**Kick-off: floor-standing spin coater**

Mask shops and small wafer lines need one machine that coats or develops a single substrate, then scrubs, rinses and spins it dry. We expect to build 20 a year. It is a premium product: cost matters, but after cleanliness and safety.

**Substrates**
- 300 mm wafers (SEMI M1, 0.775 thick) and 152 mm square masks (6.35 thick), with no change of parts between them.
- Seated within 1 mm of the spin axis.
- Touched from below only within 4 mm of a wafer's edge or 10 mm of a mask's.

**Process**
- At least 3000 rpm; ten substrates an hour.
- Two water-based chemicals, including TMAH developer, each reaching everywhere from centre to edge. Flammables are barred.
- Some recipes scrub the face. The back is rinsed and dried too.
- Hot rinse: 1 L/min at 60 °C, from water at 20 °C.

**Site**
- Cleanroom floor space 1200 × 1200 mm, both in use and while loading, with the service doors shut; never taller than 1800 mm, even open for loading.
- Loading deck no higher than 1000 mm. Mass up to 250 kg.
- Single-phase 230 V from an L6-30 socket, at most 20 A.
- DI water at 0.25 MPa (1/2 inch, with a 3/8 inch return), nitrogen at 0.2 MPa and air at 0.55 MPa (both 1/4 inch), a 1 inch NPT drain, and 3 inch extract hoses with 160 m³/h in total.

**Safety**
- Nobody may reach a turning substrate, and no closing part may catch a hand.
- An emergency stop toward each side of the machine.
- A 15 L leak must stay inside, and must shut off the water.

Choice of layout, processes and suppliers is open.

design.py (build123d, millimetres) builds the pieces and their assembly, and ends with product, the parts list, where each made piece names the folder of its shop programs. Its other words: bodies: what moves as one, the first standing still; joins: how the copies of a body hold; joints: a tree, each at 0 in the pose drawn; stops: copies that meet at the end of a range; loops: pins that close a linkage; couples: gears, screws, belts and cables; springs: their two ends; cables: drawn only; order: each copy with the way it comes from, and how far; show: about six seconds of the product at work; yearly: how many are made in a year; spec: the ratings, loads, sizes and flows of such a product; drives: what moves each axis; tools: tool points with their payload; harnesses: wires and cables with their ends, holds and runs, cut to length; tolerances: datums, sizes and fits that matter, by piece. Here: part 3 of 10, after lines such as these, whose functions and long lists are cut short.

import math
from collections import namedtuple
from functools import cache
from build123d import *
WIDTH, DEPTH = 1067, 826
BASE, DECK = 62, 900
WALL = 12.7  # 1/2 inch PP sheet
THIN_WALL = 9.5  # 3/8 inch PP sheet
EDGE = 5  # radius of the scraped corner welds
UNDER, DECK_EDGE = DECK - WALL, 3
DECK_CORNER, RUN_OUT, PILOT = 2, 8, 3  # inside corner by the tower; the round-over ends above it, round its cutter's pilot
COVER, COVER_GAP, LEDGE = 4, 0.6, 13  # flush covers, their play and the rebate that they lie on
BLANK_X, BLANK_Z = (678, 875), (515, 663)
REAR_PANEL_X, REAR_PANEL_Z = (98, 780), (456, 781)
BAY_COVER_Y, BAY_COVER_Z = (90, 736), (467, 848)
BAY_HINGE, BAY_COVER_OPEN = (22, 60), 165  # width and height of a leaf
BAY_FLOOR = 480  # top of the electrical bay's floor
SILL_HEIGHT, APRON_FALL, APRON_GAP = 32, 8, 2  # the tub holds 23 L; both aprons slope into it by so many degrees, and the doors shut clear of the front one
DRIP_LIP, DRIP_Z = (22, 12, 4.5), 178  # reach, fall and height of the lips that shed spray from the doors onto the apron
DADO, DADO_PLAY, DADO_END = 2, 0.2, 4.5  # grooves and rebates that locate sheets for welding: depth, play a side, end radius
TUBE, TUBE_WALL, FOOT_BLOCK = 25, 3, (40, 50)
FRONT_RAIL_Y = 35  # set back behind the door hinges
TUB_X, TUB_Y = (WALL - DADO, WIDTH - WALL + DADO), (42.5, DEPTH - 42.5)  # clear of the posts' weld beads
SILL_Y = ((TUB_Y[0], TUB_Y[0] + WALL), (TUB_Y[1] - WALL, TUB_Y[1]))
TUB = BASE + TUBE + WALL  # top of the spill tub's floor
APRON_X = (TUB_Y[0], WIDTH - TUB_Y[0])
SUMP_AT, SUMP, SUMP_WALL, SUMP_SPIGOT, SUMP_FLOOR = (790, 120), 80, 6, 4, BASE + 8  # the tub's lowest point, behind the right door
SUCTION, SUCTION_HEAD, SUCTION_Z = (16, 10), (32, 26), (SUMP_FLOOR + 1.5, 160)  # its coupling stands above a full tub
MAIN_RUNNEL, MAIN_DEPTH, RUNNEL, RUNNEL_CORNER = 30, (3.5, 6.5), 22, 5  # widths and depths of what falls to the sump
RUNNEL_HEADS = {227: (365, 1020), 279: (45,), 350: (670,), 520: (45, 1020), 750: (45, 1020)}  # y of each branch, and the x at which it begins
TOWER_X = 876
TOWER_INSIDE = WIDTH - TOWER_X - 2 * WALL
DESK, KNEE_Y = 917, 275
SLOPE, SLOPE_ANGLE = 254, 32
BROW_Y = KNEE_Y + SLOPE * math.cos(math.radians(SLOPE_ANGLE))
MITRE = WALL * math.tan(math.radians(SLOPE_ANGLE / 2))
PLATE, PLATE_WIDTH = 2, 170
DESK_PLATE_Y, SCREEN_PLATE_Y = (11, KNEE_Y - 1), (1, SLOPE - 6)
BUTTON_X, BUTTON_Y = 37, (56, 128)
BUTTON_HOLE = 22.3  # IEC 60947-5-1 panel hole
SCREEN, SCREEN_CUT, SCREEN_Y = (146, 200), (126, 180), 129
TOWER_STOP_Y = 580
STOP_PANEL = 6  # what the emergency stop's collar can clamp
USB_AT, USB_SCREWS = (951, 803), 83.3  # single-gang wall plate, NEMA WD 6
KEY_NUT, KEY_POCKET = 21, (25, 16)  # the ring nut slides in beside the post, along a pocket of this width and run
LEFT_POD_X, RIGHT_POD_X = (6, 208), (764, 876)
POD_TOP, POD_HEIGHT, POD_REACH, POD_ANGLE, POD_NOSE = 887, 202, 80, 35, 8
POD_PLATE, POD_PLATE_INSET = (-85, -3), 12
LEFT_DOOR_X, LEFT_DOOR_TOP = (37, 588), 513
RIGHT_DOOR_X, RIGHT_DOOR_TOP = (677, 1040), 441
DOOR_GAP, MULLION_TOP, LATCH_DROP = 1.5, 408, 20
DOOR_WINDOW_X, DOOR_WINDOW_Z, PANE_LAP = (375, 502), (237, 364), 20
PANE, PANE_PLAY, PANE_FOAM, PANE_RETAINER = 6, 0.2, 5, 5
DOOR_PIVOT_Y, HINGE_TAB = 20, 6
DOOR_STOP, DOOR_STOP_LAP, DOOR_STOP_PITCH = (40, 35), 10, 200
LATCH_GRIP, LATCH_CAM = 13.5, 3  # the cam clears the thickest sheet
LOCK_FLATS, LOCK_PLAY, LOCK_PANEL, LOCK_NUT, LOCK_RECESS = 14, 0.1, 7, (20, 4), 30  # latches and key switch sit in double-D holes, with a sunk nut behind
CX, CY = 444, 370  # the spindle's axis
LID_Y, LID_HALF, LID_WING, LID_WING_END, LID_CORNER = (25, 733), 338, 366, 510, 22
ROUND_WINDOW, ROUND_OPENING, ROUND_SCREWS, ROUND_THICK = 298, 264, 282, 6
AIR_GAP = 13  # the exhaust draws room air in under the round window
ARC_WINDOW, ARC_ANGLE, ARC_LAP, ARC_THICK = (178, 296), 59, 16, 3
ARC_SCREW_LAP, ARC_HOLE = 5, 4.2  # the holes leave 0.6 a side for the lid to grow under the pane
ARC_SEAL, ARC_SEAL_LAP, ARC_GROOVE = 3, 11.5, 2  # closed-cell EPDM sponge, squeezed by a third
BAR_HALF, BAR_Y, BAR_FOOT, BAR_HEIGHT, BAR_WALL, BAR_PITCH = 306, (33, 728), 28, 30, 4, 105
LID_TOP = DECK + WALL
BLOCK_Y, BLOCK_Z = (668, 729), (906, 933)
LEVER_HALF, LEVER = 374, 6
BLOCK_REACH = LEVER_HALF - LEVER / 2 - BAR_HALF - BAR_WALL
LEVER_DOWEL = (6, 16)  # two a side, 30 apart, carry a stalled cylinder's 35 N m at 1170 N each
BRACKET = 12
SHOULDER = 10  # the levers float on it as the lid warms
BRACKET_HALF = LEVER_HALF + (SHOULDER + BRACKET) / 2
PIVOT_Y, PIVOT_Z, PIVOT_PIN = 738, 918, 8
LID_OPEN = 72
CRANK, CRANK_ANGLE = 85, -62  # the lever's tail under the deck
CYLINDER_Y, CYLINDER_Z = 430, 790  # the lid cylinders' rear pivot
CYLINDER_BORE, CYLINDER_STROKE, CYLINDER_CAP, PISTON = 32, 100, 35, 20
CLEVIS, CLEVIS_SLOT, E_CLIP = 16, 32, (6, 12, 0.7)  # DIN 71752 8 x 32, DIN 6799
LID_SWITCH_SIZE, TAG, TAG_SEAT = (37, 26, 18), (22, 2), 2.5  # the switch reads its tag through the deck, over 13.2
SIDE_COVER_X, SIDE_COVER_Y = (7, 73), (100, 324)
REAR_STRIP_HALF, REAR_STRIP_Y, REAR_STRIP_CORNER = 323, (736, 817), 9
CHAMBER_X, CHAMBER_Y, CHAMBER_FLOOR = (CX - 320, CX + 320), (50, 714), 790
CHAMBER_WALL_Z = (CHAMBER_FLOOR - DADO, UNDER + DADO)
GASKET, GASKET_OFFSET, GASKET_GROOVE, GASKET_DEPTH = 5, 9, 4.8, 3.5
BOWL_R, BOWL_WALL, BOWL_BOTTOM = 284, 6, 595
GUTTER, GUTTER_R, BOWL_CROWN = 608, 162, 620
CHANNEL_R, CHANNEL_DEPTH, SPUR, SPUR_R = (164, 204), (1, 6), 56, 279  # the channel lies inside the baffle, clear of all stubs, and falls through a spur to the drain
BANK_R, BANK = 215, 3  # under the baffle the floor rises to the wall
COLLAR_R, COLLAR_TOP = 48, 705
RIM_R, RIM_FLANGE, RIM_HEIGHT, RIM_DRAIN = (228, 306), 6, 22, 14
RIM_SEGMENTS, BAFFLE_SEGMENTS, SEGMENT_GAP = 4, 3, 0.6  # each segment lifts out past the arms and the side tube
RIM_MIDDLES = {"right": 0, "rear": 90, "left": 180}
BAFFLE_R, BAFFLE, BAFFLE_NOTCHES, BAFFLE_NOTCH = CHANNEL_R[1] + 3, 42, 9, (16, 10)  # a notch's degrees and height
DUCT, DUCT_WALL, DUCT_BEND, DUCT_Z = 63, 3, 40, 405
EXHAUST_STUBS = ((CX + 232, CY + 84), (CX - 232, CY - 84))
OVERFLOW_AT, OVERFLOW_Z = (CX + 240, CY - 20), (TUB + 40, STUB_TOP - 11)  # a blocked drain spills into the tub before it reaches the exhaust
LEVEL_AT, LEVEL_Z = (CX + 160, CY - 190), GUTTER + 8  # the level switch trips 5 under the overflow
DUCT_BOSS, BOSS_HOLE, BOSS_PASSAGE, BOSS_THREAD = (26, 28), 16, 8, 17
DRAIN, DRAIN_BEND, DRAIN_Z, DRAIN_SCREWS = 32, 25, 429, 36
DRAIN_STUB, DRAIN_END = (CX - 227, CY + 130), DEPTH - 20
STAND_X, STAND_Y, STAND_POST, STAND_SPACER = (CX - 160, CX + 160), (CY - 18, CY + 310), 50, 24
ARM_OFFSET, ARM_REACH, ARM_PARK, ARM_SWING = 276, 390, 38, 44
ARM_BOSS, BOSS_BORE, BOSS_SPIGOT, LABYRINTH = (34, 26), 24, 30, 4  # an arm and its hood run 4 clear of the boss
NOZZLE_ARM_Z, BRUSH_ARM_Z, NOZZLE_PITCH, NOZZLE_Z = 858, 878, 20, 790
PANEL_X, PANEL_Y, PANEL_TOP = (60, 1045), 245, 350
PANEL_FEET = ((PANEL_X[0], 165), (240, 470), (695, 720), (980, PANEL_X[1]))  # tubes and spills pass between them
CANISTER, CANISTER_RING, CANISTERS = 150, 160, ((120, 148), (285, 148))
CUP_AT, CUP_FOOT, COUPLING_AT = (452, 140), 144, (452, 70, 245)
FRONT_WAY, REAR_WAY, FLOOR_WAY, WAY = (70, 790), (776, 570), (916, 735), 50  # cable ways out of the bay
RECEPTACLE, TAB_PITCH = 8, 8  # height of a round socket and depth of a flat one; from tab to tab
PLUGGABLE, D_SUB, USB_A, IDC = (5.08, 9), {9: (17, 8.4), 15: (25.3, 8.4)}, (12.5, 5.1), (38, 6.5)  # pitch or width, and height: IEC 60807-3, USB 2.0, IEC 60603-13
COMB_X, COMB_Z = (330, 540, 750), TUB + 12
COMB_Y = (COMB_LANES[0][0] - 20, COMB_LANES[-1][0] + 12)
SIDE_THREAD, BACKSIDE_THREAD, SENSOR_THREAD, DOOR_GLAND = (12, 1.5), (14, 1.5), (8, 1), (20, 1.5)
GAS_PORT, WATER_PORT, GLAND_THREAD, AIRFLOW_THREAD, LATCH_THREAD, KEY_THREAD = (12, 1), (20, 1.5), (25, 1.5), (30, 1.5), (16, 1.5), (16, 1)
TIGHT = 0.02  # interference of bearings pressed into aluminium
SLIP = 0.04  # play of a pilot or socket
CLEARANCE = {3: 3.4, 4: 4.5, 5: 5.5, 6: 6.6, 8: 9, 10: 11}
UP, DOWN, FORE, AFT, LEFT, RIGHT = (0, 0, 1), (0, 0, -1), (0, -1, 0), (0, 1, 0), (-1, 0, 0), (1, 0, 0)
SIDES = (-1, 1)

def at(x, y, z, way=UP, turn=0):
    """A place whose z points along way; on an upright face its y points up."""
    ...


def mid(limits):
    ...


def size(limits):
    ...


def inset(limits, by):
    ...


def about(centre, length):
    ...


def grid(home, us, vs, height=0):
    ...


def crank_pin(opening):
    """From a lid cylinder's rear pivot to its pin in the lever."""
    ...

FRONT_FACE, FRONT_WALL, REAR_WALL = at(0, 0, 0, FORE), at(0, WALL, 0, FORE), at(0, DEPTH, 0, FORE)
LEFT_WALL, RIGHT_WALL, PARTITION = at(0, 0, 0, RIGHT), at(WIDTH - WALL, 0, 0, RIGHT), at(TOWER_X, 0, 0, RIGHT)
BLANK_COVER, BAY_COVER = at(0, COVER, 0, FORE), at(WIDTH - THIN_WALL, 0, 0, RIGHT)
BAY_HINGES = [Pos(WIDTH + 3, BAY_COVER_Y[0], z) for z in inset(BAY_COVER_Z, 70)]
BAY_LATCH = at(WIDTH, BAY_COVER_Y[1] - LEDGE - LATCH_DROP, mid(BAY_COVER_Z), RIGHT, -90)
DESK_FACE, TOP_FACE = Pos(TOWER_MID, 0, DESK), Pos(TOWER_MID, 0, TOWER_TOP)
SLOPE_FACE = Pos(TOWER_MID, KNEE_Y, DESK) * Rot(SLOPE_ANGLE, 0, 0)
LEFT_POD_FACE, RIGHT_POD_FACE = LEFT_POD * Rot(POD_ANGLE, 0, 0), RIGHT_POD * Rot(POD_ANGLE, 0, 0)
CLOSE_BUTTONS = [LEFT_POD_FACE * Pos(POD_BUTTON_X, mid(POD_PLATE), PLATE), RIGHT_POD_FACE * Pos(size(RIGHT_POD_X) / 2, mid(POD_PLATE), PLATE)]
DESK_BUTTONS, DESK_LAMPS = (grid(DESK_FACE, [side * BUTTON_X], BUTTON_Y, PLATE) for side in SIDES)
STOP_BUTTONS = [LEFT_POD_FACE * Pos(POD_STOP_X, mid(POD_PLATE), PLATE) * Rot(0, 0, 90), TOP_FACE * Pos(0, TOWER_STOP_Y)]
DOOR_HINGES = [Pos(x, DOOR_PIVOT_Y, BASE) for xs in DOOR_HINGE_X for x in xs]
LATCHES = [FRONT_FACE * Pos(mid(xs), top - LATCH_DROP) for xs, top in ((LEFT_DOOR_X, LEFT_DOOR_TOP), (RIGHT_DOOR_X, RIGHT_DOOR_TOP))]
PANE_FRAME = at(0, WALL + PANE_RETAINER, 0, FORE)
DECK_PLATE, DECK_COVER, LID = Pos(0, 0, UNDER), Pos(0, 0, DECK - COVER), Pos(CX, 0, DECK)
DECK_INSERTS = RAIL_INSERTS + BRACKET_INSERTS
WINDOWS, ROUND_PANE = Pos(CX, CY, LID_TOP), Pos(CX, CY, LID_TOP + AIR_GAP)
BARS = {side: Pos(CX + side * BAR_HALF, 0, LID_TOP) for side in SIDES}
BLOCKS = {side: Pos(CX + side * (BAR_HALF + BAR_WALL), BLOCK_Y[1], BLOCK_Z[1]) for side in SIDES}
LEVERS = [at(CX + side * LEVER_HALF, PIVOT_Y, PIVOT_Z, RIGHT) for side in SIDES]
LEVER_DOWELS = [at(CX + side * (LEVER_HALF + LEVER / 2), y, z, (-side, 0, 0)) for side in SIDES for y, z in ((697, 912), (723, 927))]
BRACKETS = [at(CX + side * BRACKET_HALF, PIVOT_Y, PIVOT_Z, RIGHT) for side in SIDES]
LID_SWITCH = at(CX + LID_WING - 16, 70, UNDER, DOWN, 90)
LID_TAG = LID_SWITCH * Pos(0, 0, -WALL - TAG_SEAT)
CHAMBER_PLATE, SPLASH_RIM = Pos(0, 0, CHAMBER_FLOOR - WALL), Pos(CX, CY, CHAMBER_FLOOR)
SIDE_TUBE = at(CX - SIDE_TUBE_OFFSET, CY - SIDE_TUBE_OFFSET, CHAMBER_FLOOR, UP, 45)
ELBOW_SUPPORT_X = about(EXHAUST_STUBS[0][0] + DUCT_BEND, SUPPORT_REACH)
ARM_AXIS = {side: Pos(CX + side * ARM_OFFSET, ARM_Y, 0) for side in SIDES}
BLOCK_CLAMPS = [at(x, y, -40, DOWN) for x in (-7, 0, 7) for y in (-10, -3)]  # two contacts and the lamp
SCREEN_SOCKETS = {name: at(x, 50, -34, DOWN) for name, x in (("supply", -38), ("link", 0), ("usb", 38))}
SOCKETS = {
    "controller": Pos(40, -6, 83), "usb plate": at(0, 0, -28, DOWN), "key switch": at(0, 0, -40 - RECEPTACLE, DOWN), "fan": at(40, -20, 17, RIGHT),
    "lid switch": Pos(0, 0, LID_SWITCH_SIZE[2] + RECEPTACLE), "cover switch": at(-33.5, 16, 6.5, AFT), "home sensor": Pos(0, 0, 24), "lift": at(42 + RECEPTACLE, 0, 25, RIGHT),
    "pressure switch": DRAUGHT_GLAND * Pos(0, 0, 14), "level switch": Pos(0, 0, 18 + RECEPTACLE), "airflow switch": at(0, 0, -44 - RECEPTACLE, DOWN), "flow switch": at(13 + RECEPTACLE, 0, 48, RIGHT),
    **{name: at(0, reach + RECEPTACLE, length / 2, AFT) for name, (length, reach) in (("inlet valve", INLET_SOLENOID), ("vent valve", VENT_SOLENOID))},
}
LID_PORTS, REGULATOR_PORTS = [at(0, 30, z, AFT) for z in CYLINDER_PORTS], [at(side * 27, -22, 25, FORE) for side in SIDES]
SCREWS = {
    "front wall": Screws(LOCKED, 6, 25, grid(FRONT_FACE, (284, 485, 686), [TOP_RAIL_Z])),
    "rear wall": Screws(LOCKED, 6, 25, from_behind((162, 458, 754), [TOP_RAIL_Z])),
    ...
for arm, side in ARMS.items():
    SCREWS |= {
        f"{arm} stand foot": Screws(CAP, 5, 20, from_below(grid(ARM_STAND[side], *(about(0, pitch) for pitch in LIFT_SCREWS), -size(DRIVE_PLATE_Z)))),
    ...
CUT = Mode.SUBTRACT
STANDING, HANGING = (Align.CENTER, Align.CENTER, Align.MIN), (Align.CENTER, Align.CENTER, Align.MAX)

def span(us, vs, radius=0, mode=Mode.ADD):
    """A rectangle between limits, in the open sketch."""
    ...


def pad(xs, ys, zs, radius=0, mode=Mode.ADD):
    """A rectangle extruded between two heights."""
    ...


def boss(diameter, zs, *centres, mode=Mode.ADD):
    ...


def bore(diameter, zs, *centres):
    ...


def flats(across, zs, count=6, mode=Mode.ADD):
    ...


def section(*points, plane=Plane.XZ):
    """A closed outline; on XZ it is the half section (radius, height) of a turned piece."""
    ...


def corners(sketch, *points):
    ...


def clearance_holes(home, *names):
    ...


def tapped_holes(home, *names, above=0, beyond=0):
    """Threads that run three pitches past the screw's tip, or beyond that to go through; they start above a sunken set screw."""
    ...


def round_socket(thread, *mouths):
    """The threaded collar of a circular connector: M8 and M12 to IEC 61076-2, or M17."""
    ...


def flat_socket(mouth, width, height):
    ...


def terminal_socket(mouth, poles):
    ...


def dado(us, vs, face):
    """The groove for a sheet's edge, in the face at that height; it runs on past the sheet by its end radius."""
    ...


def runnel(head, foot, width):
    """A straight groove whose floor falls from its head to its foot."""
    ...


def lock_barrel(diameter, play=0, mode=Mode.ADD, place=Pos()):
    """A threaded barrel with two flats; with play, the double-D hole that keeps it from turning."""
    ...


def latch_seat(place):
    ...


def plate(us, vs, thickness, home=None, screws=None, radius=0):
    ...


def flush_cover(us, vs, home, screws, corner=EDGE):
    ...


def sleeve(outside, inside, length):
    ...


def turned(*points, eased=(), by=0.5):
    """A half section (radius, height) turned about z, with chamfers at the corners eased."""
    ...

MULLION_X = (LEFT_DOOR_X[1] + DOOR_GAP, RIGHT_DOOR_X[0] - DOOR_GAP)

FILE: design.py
def tower_panel(ys, mitres):
    """A plate between the tower's sides, with its ends mitred to its neighbours."""
    outline = section((ys[0], 0), (ys[1], 0), (ys[1] + mitres[1], -WALL), (ys[0] + mitres[0], -WALL), plane=Plane.YZ)
    extrude(outline, TOWER_INSIDE / 2, both=True)


def make_tower_desk():
    with BuildPart() as desk:
        tower_panel((WALL, KNEE_Y), (0, MITRE))
        pad((-64, 64), inset(BUTTON_Y, -24), (-WALL, 0), 8, CUT)
        tapped_holes(DESK_FACE, "desk plate")
    return desk.part


def make_tower_slope():
    with BuildPart() as slope:
        tower_panel((0, SLOPE), (-MITRE, -MITRE))
        pad(about(0, SCREEN_CUT[0] + 6), (14, SCREEN_Y + SCREEN[1] / 2), (-WALL, 0), 6, CUT)  # for the screen and the earth stud below it
        tapped_holes(SLOPE_FACE, "screen plate")
    return slope.part


def make_tower_top():
    with BuildPart() as top:
        tower_panel((BROW_Y, DEPTH - WALL), (MITRE, 0))
        bore(BUTTON_HOLE, (-WALL, 0), (0, TOWER_STOP_Y))
        bore(54, (-WALL, -STOP_PANEL), (0, TOWER_STOP_Y))  # room for the contact block
    return top.part


def make_bay_partition():
    with BuildPart() as partition:
        with BuildSketch():
            span(inset((0, DEPTH), WALL - DADO), (BAY_FLOOR - WALL, UNDER))
            for y in inset((0, DEPTH), WALL):
                span(about(y, 2 * TUBE + 1), about(UNDER, 2 * TUBE + 1), 3, CUT)
        extrude(amount=WALL)
        dado((0, DEPTH), (BAY_FLOOR - WALL, BAY_FLOOR), WALL)
        bore(WAY, (0, WALL), FRONT_WAY, REAR_WAY)
        clearance_holes(PARTITION * Pos(0, 0, 1), "control rails", "control duct", "mains duct", "servo drive")  # room for the screws' tips
        tapped_holes(PARTITION, "control plate", "field duct", "bay ties", "front entry", "rear entry", "pressure switches", "partition ties")
    return partition.part


def make_bay_floor():
    with BuildPart() as floor:
        with BuildSketch():
            span((TOWER_X + WALL - DADO, WIDTH - WALL), inset((0, DEPTH), WALL))
            for y in inset((0, DEPTH), WALL):
                span(about(WIDTH - WALL, 2 * TUBE + 1), about(y, 2 * TUBE + 1), 3, CUT)
        extrude(amount=WALL)
        bore(WAY, (0, WALL), FLOOR_WAY)
        tapped_holes(Pos(0, 0, BAY_FLOOR - WALL), "bay switch", beyond=WALL)
        tapped_holes(Pos(0, 0, BAY_FLOOR - WALL), "floor entry", "floor ties")
    return floor.part


def tub_runnels():
    """Head, foot and width of the main runnel, which falls forward into the sump, and of the branches that fall into it."""
    x, back, front = SUMP_AT[0], SILL_Y[1][0] - 5, SUMP_AT[1] + SUMP / 4
    floor = lambda y: WALL - MAIN_DEPTH[0] - size(MAIN_DEPTH) * (back - y) / (back - front)
    branches = [((head, y, WALL - 1), (x, y, floor(y) + 0.4), RUNNEL) for y, heads in RUNNEL_HEADS.items() for head in heads]
    return [((x, back, floor(back)), (x, front, floor(front)), MAIN_RUNNEL), *branches]


def make_tub_floor():
    with BuildPart() as floor:
        pad(TUB_X, TUB_Y, (0, WALL))
        for ys in SILL_Y:
            dado((0, WIDTH), ys, WALL)
        for x in COMB_X:
            dado((x, x + THIN_WALL), COMB_Y, WALL)
        for xs in PANEL_FEET:
            dado(xs, (PANEL_Y, PANEL_Y + WALL), WALL)
        dado(ELBOW_SUPPORT_X, about(EXHAUST_STUBS[0][1], WALL), WALL)
        with BuildSketch(Plane.XY.offset(WALL)):
            with Locations(*CANISTERS):
                Circle(CANISTER_RING / 2 + DADO_PLAY)
                Circle(CANISTER_RING / 2 - THIN_WALL, mode=CUT)
            with Locations(CUP_AT):
                Circle(CUP_FOOT / 2 + DADO_PLAY)
        extrude(amount=-DADO, mode=CUT)
        bore(STAND_SPACER + 1, (0, WALL), *grid(Pos(), STAND_X, STAND_Y))
        bore(SUMP + 2 * (SUMP_WALL + DADO_PLAY), (0, WALL), SUMP_AT)
        for groove in tub_runnels():
            runnel(*groove)
    return floor.part


def make_tub_sill():
    return plate(TUB_X, (-DADO, SILL_HEIGHT), WALL)


def make_tub_sump():
    """Hangs under the tub's floor, between the base rails, and holds the leak sensor."""
    inside, spigot, flange, floor = SUMP / 2, SUMP / 2 + SUMP_WALL, SUMP / 2 + 2 * SUMP_WALL, SUMP_FLOOR - (TUB - WALL)
    return turned((0, floor - SUMP_WALL), (flange, floor - SUMP_WALL), (flange, 0), (spigot, 0), (spigot, SUMP_SPIGOT), (inside, SUMP_SPIGOT), (inside, floor), (0, floor),
                  eased=[(flange, floor - SUMP_WALL), (inside, SUMP_SPIGOT)], by=2)


def make_sump_bridge():
    """Reaches over the sump from the tub's floor, and holds the suction pipe."""
    with BuildPart() as bridge:
        pad((-18, 70), (-18, 18), (0, WALL), EDGE)
        bore(SUCTION[0] + DADO_PLAY, (0, WALL))
    return bridge.part


def make_suction_pipe():
    """An aspirator's hose, plugged into the coupling on its head, empties the tub from the bottom of the sump."""
    stem, passage, head, neck, foot = SUCTION[0] / 2, SUCTION[1] / 2, SUCTION_HEAD[0] / 2, -SUCTION_HEAD[1], -size(SUCTION_Z)
    return turned((passage, foot), (stem, foot), (stem, neck - head + stem), (head, neck), (head, 0), (WATER_PORT[0] / 2, 0), (WATER_PORT[0] / 2, -BOSS_THREAD),
                  (passage, -BOSS_THREAD), eased=[(stem, foot), (head, 0)])


def make_tub_apron():
    """Reaches from a sill to the rear wall or the doors, between the posts, and leads what drips there into the tub."""
    reach = (DEPTH - WALL - SILL_Y[1][0]) / math.cos(math.radians(APRON_FALL))
    return plate(APRON_X, (-5, round(reach, 1)), COVER)


DRIP_SECTION = [(0, 0), (DRIP_LIP[0], -DRIP_LIP[1]), (DRIP_LIP[0], DRIP_LIP[2] - DRIP_LIP[1]), (0, DRIP_LIP[2])]


def drip_lip(xs):
    with BuildPart() as lip:
        extrude(section(*DRIP_SECTION, plane=Plane.YZ.offset(xs[0])), size(xs), dir=RIGHT)
    return lip.part


def make_left_drip_lip():
    return drip_lip((APRON_X[0], LEFT_DOOR_X[1]))


def make_middle_drip_lip():
    return drip_lip(MULLION_X)


def make_right_drip_lip():
    return drip_lip((RIGHT_DOOR_X[0], APRON_X[1]))


def make_blank_cover():
    return flush_cover(BLANK_X, BLANK_Z, BLANK_COVER, "blank cover")


def make_rear_panel():
    return flush_cover(REAR_PANEL_X, REAR_PANEL_Z, REAR_WALL, "rear panel")


def make_bay_cover():
    with BuildPart() as cover:
        pad(inset(BAY_COVER_Y, COVER_GAP), inset(BAY_COVER_Z, COVER_GAP), (0, THIN_WALL), EDGE)
        tapped_holes(BAY_COVER, "bay cover")
        latch_seat(BAY_COVER.inverse() * BAY_LATCH)
        with BuildSketch(), Locations((BAY_COVER_Y[0] + 130, BAY_COVER_Z[1] - 70)), GridLocations(14, 0, 12, 1):
            SlotOverall(60, 5, 90)  # the bay's air leaves here
        extrude(amount=THIN_WALL, mode=CUT)
    return cover.part


def make_butt_hinge_leaf(side):
    """The wall's leaf (-1) has the outer knuckles and the pin, the cover's leaf (1) the middle knuckle."""
    width, height = BAY_HINGE
    with BuildPart() as leaf:
        boss(6, about(0, height))
        pad((-3, -1), (0, side * width), about(0, height))
        if side < 0:
            bore(7, (-12.1, 12.1))
            boss(3, about(0, height))
        else:
            for zs in ((-height, -12), (12, height)):
                bore(7, zs)
            bore(3.06, about(0, height))
        clearance_holes(BAY_HINGES[0], "bay hinges", "bay cover")
    return leaf.part


# ---------------------------------------------------------------- button pods and controls

POD_TIP = Vector(0, -POD_REACH, -POD_REACH * math.tan(math.radians(POD_ANGLE)))
POD_HEEL = Vector(0, 0, -POD_HEIGHT)
POD_ROOF = Rot(POD_ANGLE, 0, 0)
POD_BELLY = Location(Plane(POD_HEEL, x_dir=RIGHT, z_dir=(POD_TIP - POD_HEEL).cross(Vector(RIGHT))))
POD_SCARF = 60  # the apron's lower end, which leaves a root gap for its weld


def pod_wedge(xs, rounded=None):
    """A slice of a pod; rounded is the x of a face whose edges are rounded over."""
    over, under = POD_TIP * -0.3, POD_HEEL + (POD_HEEL - POD_TIP) * 0.3
    with BuildPart() as wedge:
        with BuildSketch(Plane.YZ.offset(xs[0])) as outline:
            Polygon(*[(point.Y, point.Z) for point in (over, POD_TIP, under)], align=None)
            fillet(outline.vertices().sort_by(Axis.X)[0], POD_NOSE)
        extrude(amount=size(xs))
        if rounded is not None:
            fillet(wedge.edges().filter_by(lambda edge: abs(edge.center().X - rounded) < 0.1 and edge.center().Y < 0), EDGE + 1)
        split(bisect_by=Plane.XZ, keep=Keep.TOP)
    return wedge.part


def make_pod_left_cheek():
    return pod_wedge((0, THIN_WALL), 0)


def make_pod_right_cheek():
    with BuildPart() as cheek:
        add(mirror(make_pod_left_cheek(), Plane.YZ, mode=Mode.PRIVATE))
    return cheek.part


def pod_top(xs, home, screws):
    with BuildPart() as top:
        add(POD_ROOF.inverse() * pod_wedge(inset((0, size(xs)), THIN_WALL)))
        split(bisect_by=Plane.XY.offset(-THIN_WALL), keep=Keep.TOP)
        pad(inset((0, size(xs)), 28), inset(POD_PLATE, 18), (-THIN_WALL, 0), 6, CUT)
        tapped_holes(home, screws, beyond=THIN_WALL)
    return top.part


def pod_apron(xs):
    heel = THIN_WALL * (POD_TIP.Z - POD_HEEL.Z) / POD_REACH
    with BuildPart() as apron:
        pad(inset((0, size(xs)), THIN_WALL), (-(POD_TIP - POD_HEEL).length, 0), (0, THIN_WALL))
        split(bisect_by=Plane(POD_BELLY.inverse() * POD_ROOF).offset(-THIN_WALL), keep=Keep.BOTTOM)
        split(bisect_by=Plane(Pos(0, -heel, THIN_WALL) * Rot(90 + POD_SCARF, 0, 0)), keep=Keep.TOP)
    return apron.part


def make_left_pod_top():
    return pod_top(LEFT_POD_X, LEFT_POD_FACE, "left pod plate")


def make_right_pod_top():
    return pod_top(RIGHT_POD_X, RIGHT_POD_FACE, "right pod plate")


def make_left_pod_apron():
    return pod_apron(LEFT_POD_X)


def make_right_pod_apron():
    return pod_apron(RIGHT_POD_X)


def button_plate(us, vs, home, screws, buttons):
    with BuildPart() as panel:
        pad(us, vs, (0, PLATE), 1)
        bore(BUTTON_HOLE, (-PLATE, 0), *[home.inverse() * place for place in buttons])
        clearance_holes(home, screws)
    return panel.part


def make_left_pod_plate():
    return button_plate(inset((0, size(LEFT_POD_X)), POD_PLATE_INSET), POD_PLATE, LEFT_POD_FACE, "left pod plate", [STOP_BUTTONS[0], CLOSE_BUTTONS[0]])


def make_right_pod_plate():
    return button_plate(inset((0, size(RIGHT_POD_X)), POD_PLATE_INSET), POD_PLATE, RIGHT_POD_FACE, "right pod plate", CLOSE_BUTTONS[1:])


def make_desk_plate():
    return button_plate(about(0, PLATE_WIDTH), DESK_PLATE_Y, DESK_FACE, "desk plate", DESK_BUTTONS + DESK_LAMPS)


def make_screen_plate():
    with BuildPart() as panel:
        with BuildSketch():
            span(about(0, PLATE_WIDTH), SCREEN_PLATE_Y, 1)
            span(about(0, SCREEN_CUT[0]), about(SCREEN_Y, SCREEN_CUT[1]), 1, CUT)
        extrude(amount=PLATE)
        clearance_holes(SLOPE_FACE, "screen plate", "screen")
    return panel.part


def make_screen_case():
    with BuildPart() as case:
        pad(about(0, SCREEN[0]), about(0, SCREEN[1]), (0, 8), 5)
        fillet(case.edges().group_by(Axis.Z)[-1], 1.5)
        pad(about(0, SCREEN[0] - 6), about(0, SCREEN[1] - 6), (6.5, 8), 2, CUT)
        pad(about(0, SCREEN_CUT[0] - 1), about(0, SCREEN_CUT[1] - 1), (-34, 0), 3)
        tapped_holes(SLOPE_FACE * Pos(0, SCREEN_Y, PLATE), "screen")
        terminal_socket(SCREEN_SOCKETS["supply"], 2)
        flat_socket(SCREEN_SOCKETS["link"], *D_SUB[9])
        flat_socket(SCREEN_SOCKETS["usb"], *USB_A)
    return case.part


def make_screen_front():
    with BuildPart() as front:
        with BuildSketch():
            RectangleRounded(SCREEN[0] - 6, SCREEN[1] - 6, 2)
            Rectangle(87, 154, mode=CUT)
            with Locations((-58, -58)):  # power light
                Circle(1.5, mode=CUT)
        extrude(amount=1.5)
    return front.part


def make_screen_glass():
    return plate(about(0, 87), about(0, 154), 1)


def button_body(seat, top):
    """The threaded barrel of a 22 mm operator, which bears on the height seat, with the guide of its plunger."""
    revolve(section((8, -14), (11, -14), (11, seat), (14.5, seat), (14.5, top), (0, top), (0, -6), (8, -6)), Axis.Z)
    bore(10.1, (-6, top))


def plunger(bottom, radius, top, rounding):
    with BuildPart() as cap:
        revolve(section((0, -8), (7, -8), (7, -6), (5, -6), (5, bottom), (radius, bottom), (radius, top), (0, top)), Axis.Z)
        fillet(cap.edges().filter_by(GeomType.CIRCLE).sort_by(Axis.Z)[-1], rounding)
    return cap.part


def make_button_bezel():
    with BuildPart() as bezel:
        flats(34, (0, 4), 8)
        button_body(0, 22)
        bore(24.4, (8, 22))
        with Locations((0, 0, 15.5)), PolarLocations(13, 3, 30):
            Box(10, 17, 7, mode=CUT)
    return bezel.part


def make_button_cap():
    return plunger(11, 12, 21, 2)


def make_lamp_bezel():
    with BuildPart() as bezel:
        flats(34, (0, 4), 8)
        button_body(0, 10)
    return bezel.part


def make_lamp_lens():
    return plunger(10, 12, 25, 2)


def make_emergency_body():
    with BuildPart() as body:
        button_body(2, 15)
    return body.part


def make_emergency_button():
    with BuildPart() as button:
        add(plunger(18, 18, 30, 3))
        boss(22, (30, 31))
    return button.part


def make_emergency_guard():
    with BuildPart() as guard:
        for wall, floor, mode in ((0, 0, Mode.ADD), (3.5, 2, CUT)):
            with BuildSketch(Plane.XY.offset(floor)):
                Circle(38 - wall)
                Rectangle(80, 66 - 2 * wall, mode=Mode.INTERSECT)
            extrude(amount=35 - floor, mode=mode)
        with BuildSketch(Plane.XZ):
            span((-15, 15), (16, 50), 4)
        extrude(amount=40, both=True, mode=CUT)
        bore(BUTTON_HOLE, (0, 2))
    return guard.part


def make_contact_block():
    with BuildPart() as block:
        pad((-20, 20), (-15, 15), (-40, 0), 3)
        bore(22, (-14, 0))
        for side in SIDES:
            pad((side * 12, side * 20), (-11, 11), (-40, -30), mode=CUT)
        bore(3.5, (-RECEPTACLE, 0), *BLOCK_CLAMPS)
    return block.part


def make_usb_plate():
    with BuildPart() as cover:
        pad((-35, 35), (-57, 57), (0, 5), 3)
        chamfer(cover.edges().group_by(Axis.Z)[-1], 2.5)
        pad((-12, 12), (-9, 9), (-28, 0), 2)
        pad((-6.5, 6.5), (-3, 3), (-5, 5), mode=CUT)  # USB type A socket
        pad((-5.5, 5.5), (0, 2), (-5, 4))
        flat_socket(SOCKETS["usb plate"], *USB_A)
        clearance_holes(FRONT_FACE * Pos(*USB_AT), "usb plate")
    return cover.part


def make_key_switch():
    with BuildPart() as switch:
        pad((-9.5, 9.5), (-9.5, 9.5), (0, 5), 1.5)
        lock_barrel(KEY_THREAD[0])
        boss(13, (-40, -WALL))
        round_socket(8, SOCKETS["key switch"])
        revolve(section((0, -11.1), (6.3, -11.1), (6.3, -8.9), (5.55, -8.9), (5.55, 5), (0, 5)), Axis.Z, mode=CUT)
    return switch.part


def make_key_switch_nut():
    """A pin wrench turns it from behind, by its notches."""
    with BuildPart() as nut:
        add(sleeve(KEY_NUT, KEY_THREAD[0], LOCK_NUT[1]))
        with PolarLocations(KEY_NUT / 2, 6):
            Box(6, 2.5, 1.5, align=STANDING, mode=CUT)
    return nut.part


def make_key():
    with BuildPart() as key:
        revolve(section((0, -11), (6.2, -11), (6.2, -9), (5.5, -9), (5.5, 6), (0, 6)), Axis.Z)
        with BuildSketch(Plane.YZ):
            span((-3, 3), (5, 12))
            span((-9, 9), (10, 26), 6)
            with Locations((-3, 20)):
                Circle(2.5, mode=CUT)
        extrude(amount=1, both=True)
    return key.part


def make_key_ring():
    with BuildPart() as ring:
        Torus(9, 0.6)
    return ring.part


def make_spare_key():
    with BuildPart() as key:
        with BuildSketch():
            span((-8, 8), (-7, 5), 5)
            span((-3, 3), (-20, -5), 1)
            Circle(2.5, mode=CUT)
        extrude(amount=1, both=True)
    return key.part


# ---------------------------------------------------------------- front doors


def front_door(xs, top, screws):
    pad(xs, (BASE, top), (0, WALL), 2)
    latch_seat(Pos(mid(xs), top - LATCH_DROP, WALL))
    clearance_holes(FRONT_WALL, screws)


def pane_limits(lap):
    return inset(DOOR_WINDOW_X, -lap), inset(DOOR_WINDOW_Z, -lap)


def make_left_door():
    with BuildPart() as door:
        front_door(LEFT_DOOR_X, LEFT_DOOR_TOP, "left door")
        pad(DOOR_WINDOW_X, DOOR_WINDOW_Z, (0, WALL), EDGE, CUT)
        pad(*pane_limits(PANE_LAP), (0, THIN_WALL), EDGE, CUT)
        tapped_holes(FRONT_WALL, "door pane")
    return door.part


def make_right_door():
    with BuildPart() as door:
        front_door(RIGHT_DOOR_X, RIGHT_DOOR_TOP, "right door")
    return door.part


def make_door_window():
    return plate(*pane_limits(PANE_LAP - PANE_PLAY), PANE, radius=EDGE)


def make_door_window_gasket():
    with BuildPart() as gasket:  # the frame squeezes it by 30%
        pad(*pane_limits(PANE_LAP - PANE_PLAY), (0, PANE_FOAM), EDGE)
        pad(*pane_limits(PANE_LAP - 10), (0, PANE_FOAM), EDGE, CUT)
    return gasket.part


def make_door_window_frame():
    with BuildPart() as frame:
        add(plate(*pane_limits(PANE_LAP + 13), PANE_RETAINER, PANE_FRAME, "door pane", EDGE))
        pad(*pane_limits(PANE_LAP - 11), (0, PANE_RETAINER), EDGE, CUT)
    return frame.part


def make_door_stop():
    return plate(about(0, DOOR_STOP[0]), (0, DOOR_STOP[1]), THIN_WALL, radius=EDGE)


def make_door_hinge_base(hand):
    """The fixed half of a concealed torque hinge; its tab points toward the middle of the door."""
    back = FRONT_RAIL_Y - DOOR_PIVOT_Y
    with BuildPart() as base:
        with BuildSketch(Plane.YZ):
            Circle(6.5)
            Polygon((0, 0), (back, 0), (back, 22), (5, 22), (5, 6.5), (0, 6.5), align=None)
        extrude(amount=10, both=True)
        extrude(section((-8, -8), (11, -8), (11, 11), (5, 5), (5, 23), (-8, 23), plane=Plane.YZ), 6.1, both=True, mode=CUT)
        boss(6, (-7, 7), at(0, 0, 0, RIGHT))
        pad((hand * 10, hand * 39), (back - HINGE_TAB, back), (3, 22))
        bore(CLEARANCE[4], (0, HINGE_TAB), *[at(hand * x, back, TUBE / 2, FORE) for x in (19, 33)])
    return base.part


def make_door_hinge_leaf():
    with BuildPart() as leaf:
        with BuildSketch(Plane.YZ):
            Circle(6.5)
            span((WALL - DOOR_PIVOT_Y, 2), (0, 56))
            Polygon((0, 0), (0, -10), polar(10.5, -45), align=None)  # the heel that stops the open door
            Circle(3.03, mode=CUT)
        extrude(amount=6, both=True)
        tapped_holes(DOOR_HINGES[0], "left door")
    return leaf.part


def make_latch_housing():
    with BuildPart() as housing:
        lock_barrel(LATCH_THREAD[0])
        boss(20, (0, 2))
        bore(10.1, (-WALL, 2))
    return housing.part


def make_latch_nut():
    with BuildPart() as nut:
        flats(LOCK_NUT[0], (0, LOCK_NUT[1]))
        bore(LATCH_THREAD[0], (0, LOCK_NUT[1]))
    return nut.part


def latch_stem():
    boss(10, (-LATCH_GRIP, 2.1))
    flats(7, (0.2 - LATCH_GRIP - LATCH_CAM, -LATCH_GRIP), 4)
    tapped_holes(LATCHES[0], "left cam")


def make_latch_knob():
    with BuildPart() as knob:
        with BuildSketch(Plane.XY.offset(2.1)) as outline:
            Ellipse(32, 11.5)
            Rectangle(42, 30, mode=Mode.INTERSECT)
            fillet(outline.vertices(), 4)
        extrude(amount=10)
        fillet(knob.edges().group_by(Axis.Z)[-1], 2)
        bore(9, (11, 13))
        latch_stem()
    return knob.part


def make_bay_lock_insert():
    """Only a double-bit cabinet key turns it."""
    with BuildPart() as insert:
        boss(18, (2.1, 10))
        bore(13, (4, 10))
        boss(5, (4, 10))
        pad((-4.5, 4.5), (-1, 1), (4, 10))
        latch_stem()
    return insert.part


def make_latch_cam():
    zs = (-LATCH_GRIP - LATCH_CAM, -LATCH_GRIP)
    with BuildPart() as cam:
        pad((-9, 9), (-9, 34), zs, 6)
        flats(7.05, zs, 4, CUT)
    return cam.part


# ---------------------------------------------------------------- deck and lid


def gasket_track(width, zs, mode):
    with BuildSketch(Plane.XY.offset(zs[0])) as track:
        for grow, how in ((GASKET_OFFSET + width / 2, Mode.ADD), (GASKET_OFFSET - width / 2, CUT)):
            span(inset(CHAMBER_X, -grow), inset(CHAMBER_Y, -grow), 8 + grow, how)
    extrude(track.sketch, size(zs), dir=UP, mode=mode)


def chamber_dadoes(face):
    outer_xs, outer_ys = inset(CHAMBER_X, -THIN_WALL), inset(CHAMBER_Y, -THIN_WALL)
    for xs, ys in zip(zip(outer_xs, CHAMBER_X), zip(outer_ys, CHAMBER_Y)):
        dado(outer_xs, sorted(ys), face)
        dado(sorted(xs), CHAMBER_Y, face)


def make_deck():
    with BuildPart() as deck:
        with BuildSketch() as outline:
            span((0, TOWER_X), (0, DEPTH))
            fillet(outline.vertices().group_by(Axis.X)[0], EDGE)
        extrude(amount=WALL)
        fillet(deck.edges().group_by(Axis.Z)[-1].filter_by(lambda edge: edge.center().X < TOWER_X - 1), DECK_EDGE)
        fillet(deck.edges().group_by(Axis.Z)[0].sort_by(Axis.X)[-1], DECK_CORNER)
        pad(CHAMBER_X, CHAMBER_Y, (0, WALL), 8, CUT)
        pad(CHAMBER_X, CHAMBER_Y, (0, DADO), mode=CUT)
        chamber_dadoes(0)
        gasket_track(GASKET_GROOVE, (WALL - GASKET_DEPTH, WALL), CUT)
        for xs in (SIDE_COVER_X, (TOWER_X - SIDE_COVER_X[1], TOWER_X - SIDE_COVER_X[0])):
            pad(xs, SIDE_COVER_Y, (WALL - COVER, WALL), EDGE, CUT)
            pad(inset(xs, 15), inset(SIDE_COVER_Y, 22), (0, WALL), 8, CUT)
        pad(about(CX, 2 * REAR_STRIP_HALF), REAR_STRIP_Y, (WALL - COVER, WALL), REAR_STRIP_CORNER, CUT)
        pad(about(CX, 2 * REAR_STRIP_HALF - 40), inset(REAR_STRIP_Y, 18), (0, WALL), 8, CUT)
        for side in SIDES:
            pad(about(CX + side * LEVER_HALF, LEVER + 3), (PIVOT_Y - 53, PIVOT_Y + 45), (0, WALL), 3, CUT)
            pad(about(CX + side * (BRACKET_HALF - 2), BRACKET + 6), about(PIVOT_Y, 25), (0, WALL), 3, CUT)
        bore(6, (-9, 0), *[DECK_PLATE.inverse() * place for place in DECK_INSERTS])
        tapped_holes(DECK_PLATE, "side covers", "rear strip", "hinge brackets", "lid switch")
    return deck.part


def make_insert(d, length):
    return turned((d / 2, -length), (d / 2 + 0.5, -length), (d / 2 + 0.5, 0), (d / 2, 0))


def make_lid_gasket():
    with BuildPart() as gasket:
        gasket_track(GASKET, (0, GASKET), Mode.ADD)  # soft closed-cell EPDM sponge: 200 N of the lid's 260 N squeeze it by 30%
    return gasket.part


def make_deck_side_cover():
    return flush_cover(SIDE_COVER_X, SIDE_COVER_Y, DECK_COVER, "side covers")


def make_deck_rear_cover():
    return flush_cover(about(CX, 2 * REAR_STRIP_HALF), REAR_STRIP_Y, DECK_COVER, "rear strip", REAR_STRIP_CORNER)


def arc_outline(lap, corner=3.5):
    """The arc window, drawn in by lap all round."""
    apex = -lap / math.sin(math.radians(ARC_ANGLE))
    x, y = polar(2 * ARC_WINDOW[1], ARC_ANGLE - 90)
    with BuildSketch() as outline:
        Circle(ARC_WINDOW[1] - lap)
        Circle(ARC_WINDOW[0] + lap, mode=CUT)
        Polygon((0, apex), (-x, apex + y), (x, apex + y), align=None, mode=Mode.INTERSECT)
        fillet(outline.vertices(), corner)
    return outline.sketch


def arc_track(width):
    with BuildSketch() as track:
        for side, mode in ((1, Mode.ADD), (-1, CUT)):
            add(arc_outline(ARC_SEAL_LAP - side * width / 2, 5 + side * width / 2), mode=mode)
    return track.sketch

def make_lid():
    with BuildPart() as lid:
        with BuildSketch() as outline:
            half = [(LID_WING, LID_Y[0]), (LID_WING, LID_WING_END), (LID_HALF, LID_WING_END + 20), (LID_HALF, LID_Y[1])]
            Polygon(*half, *[(-x, y) for x, y in reversed(half)], align=None)
            fillet(outline.vertices(), LID_CORNER)
        extrude(amount=WALL)
        fillet(lid.edges().group_by(Axis.Z)[-1], EDGE)
        bore(ROUND_OPENING, (0, WALL), (0, CY))
        extrude(Pos(0, CY) * arc_outline(ARC_LAP), WALL, dir=UP, mode=CUT)
        extrude(Pos(0, CY, WALL) * arc_track(ARC_SEAL + 0.2), ARC_GROOVE, dir=DOWN, mode=CUT)
        bore(TAG[0] + 0.5, (0, TAG_SEAT), LID.inverse() * LID_TAG)
        tapped_holes(LID, "arc window", "lid bars", "block tops", "lid tag")
        tapped_holes(LID, "round window", beyond=WALL)
    return lid.part


def make_round_window():
    with BuildPart() as window:
        boss(ROUND_WINDOW, (0, ROUND_THICK))
        chamfer(window.edges().sort_by(Axis.Z)[-1], 1)
        clearance_holes(ROUND_PANE, "round window")
    return window.part


def make_window_spacer():
    return sleeve(9, CLEARANCE[4], AIR_GAP)


def make_arc_window_seal():
    with BuildPart() as seal:
        extrude(arc_track(ARC_SEAL), ARC_SEAL, dir=UP)
    return seal.part


def make_arc_window():
    with BuildPart() as window:
        extrude(arc_outline(0), ARC_THICK, dir=UP)
        bore(ARC_HOLE, (-ARC_THICK, 0), *[WINDOWS.inverse() * place for place in SCREWS["arc window"].places])
    return window.part


def lid_bar(side):
    """An angle whose foot points outward. The edges of both legs are broken by BAR_BREAK as they are milled."""
    with BuildPart() as bar:
        with BuildSketch(Plane.YZ) as upright:
            Polygon((BAR_Y[0], 0), (BAR_Y[1], 0), (BAR_Y[1], BAR_HEIGHT), (BAR_Y[0] + 12, BAR_HEIGHT), (BAR_Y[0], BAR_WALL), align=None)
            fillet(upright.vertices().group_by(Axis.Y)[-1], 12)
        extrude(amount=BAR_WALL)
        pad((0, BAR_FOOT), BAR_Y, (0, BAR_WALL))
        if side < 0:
            mirror(about=Plane.YZ, mode=Mode.REPLACE)
        clearance_holes(BARS[side], "lid bars", "block tops", "block sides")
    return bar.part


def make_left_lid_bar():
    return lid_bar(-1)


def make_right_lid_bar():
    return lid_bar(1)


def hinge_block(side):
    """Reaches from a lid bar, over the lid's edge, to the lever."""
    with BuildPart() as block:
        with BuildSketch():
            Polygon((0, 0), (0, -size(BLOCK_Y)), (36, -size(BLOCK_Y)), (BLOCK_REACH, -38), (BLOCK_REACH, 0), align=None)
        extrude(amount=-size(BLOCK_Z))
        pad((0, 29), (-size(BLOCK_Y), 0), (-size(BLOCK_Z), LID_TOP + BAR_WALL - BLOCK_Z[1]), mode=CUT)
        if side < 0:
            mirror(about=Plane.YZ, mode=Mode.REPLACE)
        clearance_holes(BLOCKS[side], "block tops")
        tapped_holes(BLOCKS[side], "block sides", "levers")
        bore(LEVER_DOWEL[0], (0, LEVER_DOWEL[1] + 4), *[BLOCKS[side].inverse() * place for place in LEVER_DOWELS])
    return block.part


def make_left_hinge_block():
    return hinge_block(-1)


def make_right_hinge_block():
    return hinge_block(1)


def lid_lever(home):
    y, z = polar(CRANK, CRANK_ANGLE)
    with BuildPart() as lever:
        with BuildSketch() as outline:
            Polygon((-47, -12), (-6, -12), (4, -20), (y - 9, z - 9), (y + 9, z - 9), (40, -19), (14, 11), (-9, 15), (-47, 15), align=None)
            fillet(corners(outline, (y - 9, z - 9), (y + 9, z - 9), (14, 11), (-6, -12), (4, -20)), 8)
        extrude(amount=LEVER / 2, both=True)
        bore(PIVOT_PIN + 2, about(0, LEVER), (0, 0), (y, z))
        bore(LEVER_DOWEL[0] - TIGHT, (0, LEVER), *[home.inverse() * place for place in LEVER_DOWELS])
        clearance_holes(home, "levers")
    return lever.part


def make_left_lid_lever():
    return lid_lever(LEVERS[0])


def make_right_lid_lever():
    return lid_lever(LEVERS[1])


def make_hinge_bracket():
    """Lies under the deck, and carries the lid's pivot post and the rear pivot of its cylinder."""
    y, z, top = CYLINDER_Y - PIVOT_Y, CYLINDER_Z - PIVOT_Z, UNDER - PIVOT_Z
    with BuildPart() as bracket:
        with BuildSketch() as outline:
            span((y - 45, 39), (top - 18, top))
            span((-11, 11), (top - 9, 10), 4)
            span(about(y, 22), (z - 11, top - 1), 8)
            fillet(corners(outline, (y - 11, top - 18), (y + 11, top - 18)), 10)
        extrude(amount=BRACKET / 2, both=True)
        bore(6, about(0, BRACKET), (0, 0), (y, z))
        clearance_holes(BRACKETS[0], "hinge brackets")
    return bracket.part


def make_shoulder_screw():
    top = SHOULDER + 5.5
    with BuildPart() as screw:
        revolve(section((0, -11), (3, -11), (3, 0), (PIVOT_PIN / 2, 0), (PIVOT_PIN / 2, SHOULDER), (6.5, SHOULDER), (6.5, top), (0, top)), Axis.Z)
        flats(4, (top - 3, top), mode=CUT)
    return screw.part


def make_pivot_bush():
    face = LEVER / 2
    return turned((4.03, -face - 1), (7, -face - 1), (7, -face), (5.02, -face), (5.02, face), (4.03, face))


def make_lid_cylinder_barrel():
    with BuildPart() as barrel:
        revolve(section((0, 20), (18, 20), (18, 44), (17, 44), (17, 156), (18, 156), (18, 182), (13, 182), (13, 200), (0, 200)), Axis.Z)
        with BuildSketch(Plane.YZ):
            span((-10, 10), (-10, 30), 9)
            Circle(PIVOT_PIN / 2 + 0.03, mode=CUT)
        extrude(amount=3.8, both=True)
        boss(12, (-16, 0), *LID_PORTS)  # flow restrictors
        bore(4, (-10, 0), *LID_PORTS)
        bore(CYLINDER_BORE, (CYLINDER_CAP, CYLINDER_CAP + CYLINDER_STROKE + PISTON))
        bore(12.06, (CYLINDER_CAP, 200))
    return barrel.part


def make_lid_cylinder_rod():
    end, heel, across = CYLINDER_CAP - crank_pin(LID_OPEN).length, -CLEVIS_SLOT - CLEVIS, about(0, CLEVIS)
    with BuildPart() as rod:
        boss(12, (end, heel))
        boss(CYLINDER_BORE - 0.06, (end, end + PISTON))
        flats(13, (heel - 4, heel))
        with BuildSketch(Plane.YZ) as outline:
            span(across, (heel, 10))
            fillet(outline.vertices().group_by(Axis.Y)[-1], CLEVIS / 2 - 0.5)
        extrude(amount=CLEVIS / 2, both=True)
        pad(about(0, CLEVIS / 2 + 0.2), across, (-CLEVIS_SLOT, 10), mode=CUT)
        bore(PIVOT_PIN + SLIP, across, at(0, 0, 0, RIGHT))
    return rod.part


def make_clevis_pin():
    radius, root, near, far, tip = PIVOT_PIN / 2, E_CLIP[0] / 2, CLEVIS + 0.25, CLEVIS + 0.3 + E_CLIP[2], CLEVIS + 3
    return turned((0, -2), (6, -2), (6, 0), (radius, 0), (radius, near), (root, near), (root, far), (radius, far), (radius, tip), (0, tip), eased=[(6, -2), (radius, tip)])


def make_clevis_clip():
    groove, outside, thickness = E_CLIP
    with BuildPart() as clip:
        with BuildSketch():
            Circle(outside / 2)
            Circle(groove / 2, mode=CUT)
            span((0, outside), about(0, 5.26), mode=CUT)
        extrude(amount=thickness)
    return clip.part


def make_dowel(diameter, length):
    with BuildPart() as pin:
        boss(diameter, (0, length))
        chamfer(pin.edges().filter_by(GeomType.CIRCLE), min(diameter, length) / 10)
    return pin.part


def make_lid_switch():
    length, width, height = LID_SWITCH_SIZE
    with BuildPart() as switch:
        add(plate(about(0, length), about(0, width), height, LID_SWITCH, "lid switch", 2))
        round_socket(8, SOCKETS["lid switch"])
    return switch.part


def make_lid_tag():
    with BuildPart() as tag:
        boss(TAG[0], (0, TAG[1]))
        clearance_holes(LID_TAG, "lid tag")
    return tag.part


# ---------------------------------------------------------------- chamber and bowl


def make_chamber_end_wall():
    return plate(inset(CHAMBER_X, -THIN_WALL), CHAMBER_WALL_Z, THIN_WALL)


def make_chamber_side_wall():
    return plate(CHAMBER_Y, CHAMBER_WALL_Z, THIN_WALL)


def make_chamber_floor():
    with BuildPart() as floor:
        pad(inset(CHAMBER_X, -THIN_WALL), inset(CHAMBER_Y, -THIN_WALL), (0, WALL))
        chamber_dadoes(WALL)
        bore(2 * BOWL_R, (0, WALL), (CX, CY))
        bore(2 * (BOWL_R + BOWL_WALL + DADO_PLAY), (0, DADO), (CX, CY))
        bore(BOSS_SPIGOT + 2 * DADO_PLAY, (0, WALL), *ARM_AXIS.values())
        bore(SIDE_THREAD[0], (0, WALL), (SIDE_TUBE.position.X, SIDE_TUBE.position.Y))
        tapped_holes(CHAMBER_PLATE, "splash rim")
    return floor.part


def make_bowl_wall():
    return sleeve(2 * (BOWL_R + BOWL_WALL), 2 * BOWL_R, CHAMBER_FLOOR - WALL - GUTTER + 2 * DADO)


def stub_seats():
    with BuildSketch() as seats, Locations((-CX, -CY)):
        with Locations(*EXHAUST_STUBS):
            Circle(DUCT / 2)
        with Locations(DRAIN_STUB, OVERFLOW_AT):
            Circle(DRAIN / 2)
    return seats.sketch


TO_DRAIN, CHANNEL_FALL = (Vector(DRAIN_STUB) - Vector(CX, CY)).normalized(), size(CHANNEL_DEPTH) / (CHANNEL_R[1] + SPUR_R)
CHANNEL_FLOOR = Plane((0, 0, GUTTER - BOWL_BOTTOM - CHANNEL_DEPTH[0] - CHANNEL_FALL * CHANNEL_R[1]), z_dir=TO_DRAIN * CHANNEL_FALL + Vector(UP))
DRAIN_SPUR = (*[tuple(CHANNEL_FLOOR.origin + (TO_DRAIN - Vector(UP) * CHANNEL_FALL) * radius) for radius in (mid(CHANNEL_R), SPUR_R)], SPUR)


def make_bowl_floor():
    gutter, crown, spigot, outside = GUTTER - BOWL_BOTTOM, BOWL_CROWN - BOWL_BOTTOM, BOWL_R - DADO_PLAY, BOWL_R + BOWL_WALL
    with BuildPart() as floor:
        revolve(section((COLLAR_R, 0), (outside, 0), (outside, gutter - DADO), (spigot, gutter - DADO), (spigot, gutter + BANK),
                        (BANK_R, gutter), (GUTTER_R, gutter), (COLLAR_R + 12, crown), (COLLAR_R, crown)), Axis.Z)
        channel = sleeve(2 * CHANNEL_R[1], 2 * CHANNEL_R[0], crown)
        add(split(channel, CHANNEL_FLOOR, mode=Mode.PRIVATE), mode=CUT)
        runnel(*DRAIN_SPUR)
        extrude(stub_seats(), crown, dir=UP, mode=CUT)
        bore(GAS_PORT[0], (0, crown), (LEVEL_AT[0] - CX, LEVEL_AT[1] - CY))
    return floor.part


def make_level_switch():
    """Screws into the bowl's floor from below; its prism stands under the baffle, out of the spray."""
    tip = BOWL_BOTTOM - LEVEL_Z
    with BuildPart() as switch:
        add(turned((0, tip), (4, tip + 4), (GAS_PORT[0] / 2, tip + 5), (GAS_PORT[0] / 2, 18), (0, 18)))
        flats(19, (0, 7))
        round_socket(8, SOCKETS["level switch"])
    return switch.part


def make_bowl_collar():
    return sleeve(2 * COLLAR_R, 2 * (COLLAR_R - BOWL_WALL), COLLAR_TOP - BOWL_BOTTOM)


def sector_ends(count, middle=-90):
    """The angles of one of count segments round the bowl, with half a gap at each end."""
    return about(middle, 360 / count - math.degrees(SEGMENT_GAP / BOWL_R))


def sector(count, middle=-90):
    first, last = sector_ends(count, middle)
    with BuildSketch() as wedge:
        Polygon((0, 0), *[polar(2 * BOWL_R, angle) for angle in (first, middle, last)], align=None)
    return wedge.sketch


def make_baffle_skirt():
    width, height = BAFFLE_NOTCH
    with BuildPart() as skirt:
        add(sleeve(2 * (BAFFLE_R + BOWL_WALL), 2 * BAFFLE_R, BAFFLE + DADO))
        extrude(sector(BAFFLE_SEGMENTS), BAFFLE + DADO, dir=UP, mode=Mode.INTERSECT)
        with BuildSketch(), PolarLocations(0, BAFFLE_NOTCHES, -90):  # liquid and air pass into the gutter here
            Polygon((0, 0), polar(BOWL_R, -width / 2), polar(BOWL_R, width / 2), align=None)
        extrude(amount=height, mode=CUT)
    return skirt.part


def whole_baffle():
    seat = BAFFLE_R + BOWL_WALL + DADO_PLAY
    return turned((BAFFLE_R, DADO), (seat, DADO), (seat, 0), (BOWL_R - 1, 0), (BOWL_R - 1, WALL), (BOWL_R - 10, WALL), (BAFFLE_R, 4))


def make_baffle_ring():
    with BuildPart() as ring:
        add(whole_baffle())
        extrude(sector(BAFFLE_SEGMENTS), WALL, dir=UP, mode=Mode.INTERSECT)
    return ring.part


def rim_slots():
    """Where the nozzles and the brush wait, and where the chamber's floor drains into the bowl."""
    with BuildSketch() as slots:
        for side, width, beyond in ((1, 24, math.degrees(NOZZLE_PITCH / 2 / ARM_REACH)), (-1, 60, 0)):
            with BuildLine(mode=Mode.PRIVATE):
                way = CenterArc((side * ARM_OFFSET, ARM_OFFSET), ARM_REACH, -90 - side * (45 - ARM_PARK - beyond), -side * 12)
            SlotArc(way, width)
        with PolarLocations(RIM_R[1], 2 * RIM_SEGMENTS):
            SlotCenterToCenter(2 * (RIM_R[1] - BOWL_R), RIM_DRAIN)
    return slots.sketch


def whole_rim():
    with BuildPart() as rim:
        with BuildSketch(Plane.XZ) as outline:
            Polygon((RIM_R[0], RIM_HEIGHT - RIM_FLANGE), (BOWL_R, 0), (RIM_R[1], 0), (RIM_R[1], RIM_FLANGE), (BOWL_R + 2, RIM_FLANGE), (RIM_R[0], RIM_HEIGHT), align=None)
            fillet(corners(outline, (BOWL_R + 2, RIM_FLANGE)), 25)
        revolve(axis=Axis.Z)
    return rim.part


def rim_segment(middle):
    with BuildPart() as rim:
        add(whole_rim())
        extrude(sector(RIM_SEGMENTS, middle), RIM_HEIGHT, dir=UP, mode=Mode.INTERSECT)
        extrude(rim_slots(), RIM_HEIGHT, dir=UP, mode=CUT)
        clearance_holes(SPLASH_RIM, "splash rim")
    return rim.part


def make_splash_rim():
    return rim_segment(RIM_MIDDLES["rear"])


def make_left_splash_rim():
    return rim_segment(RIM_MIDDLES["left"])
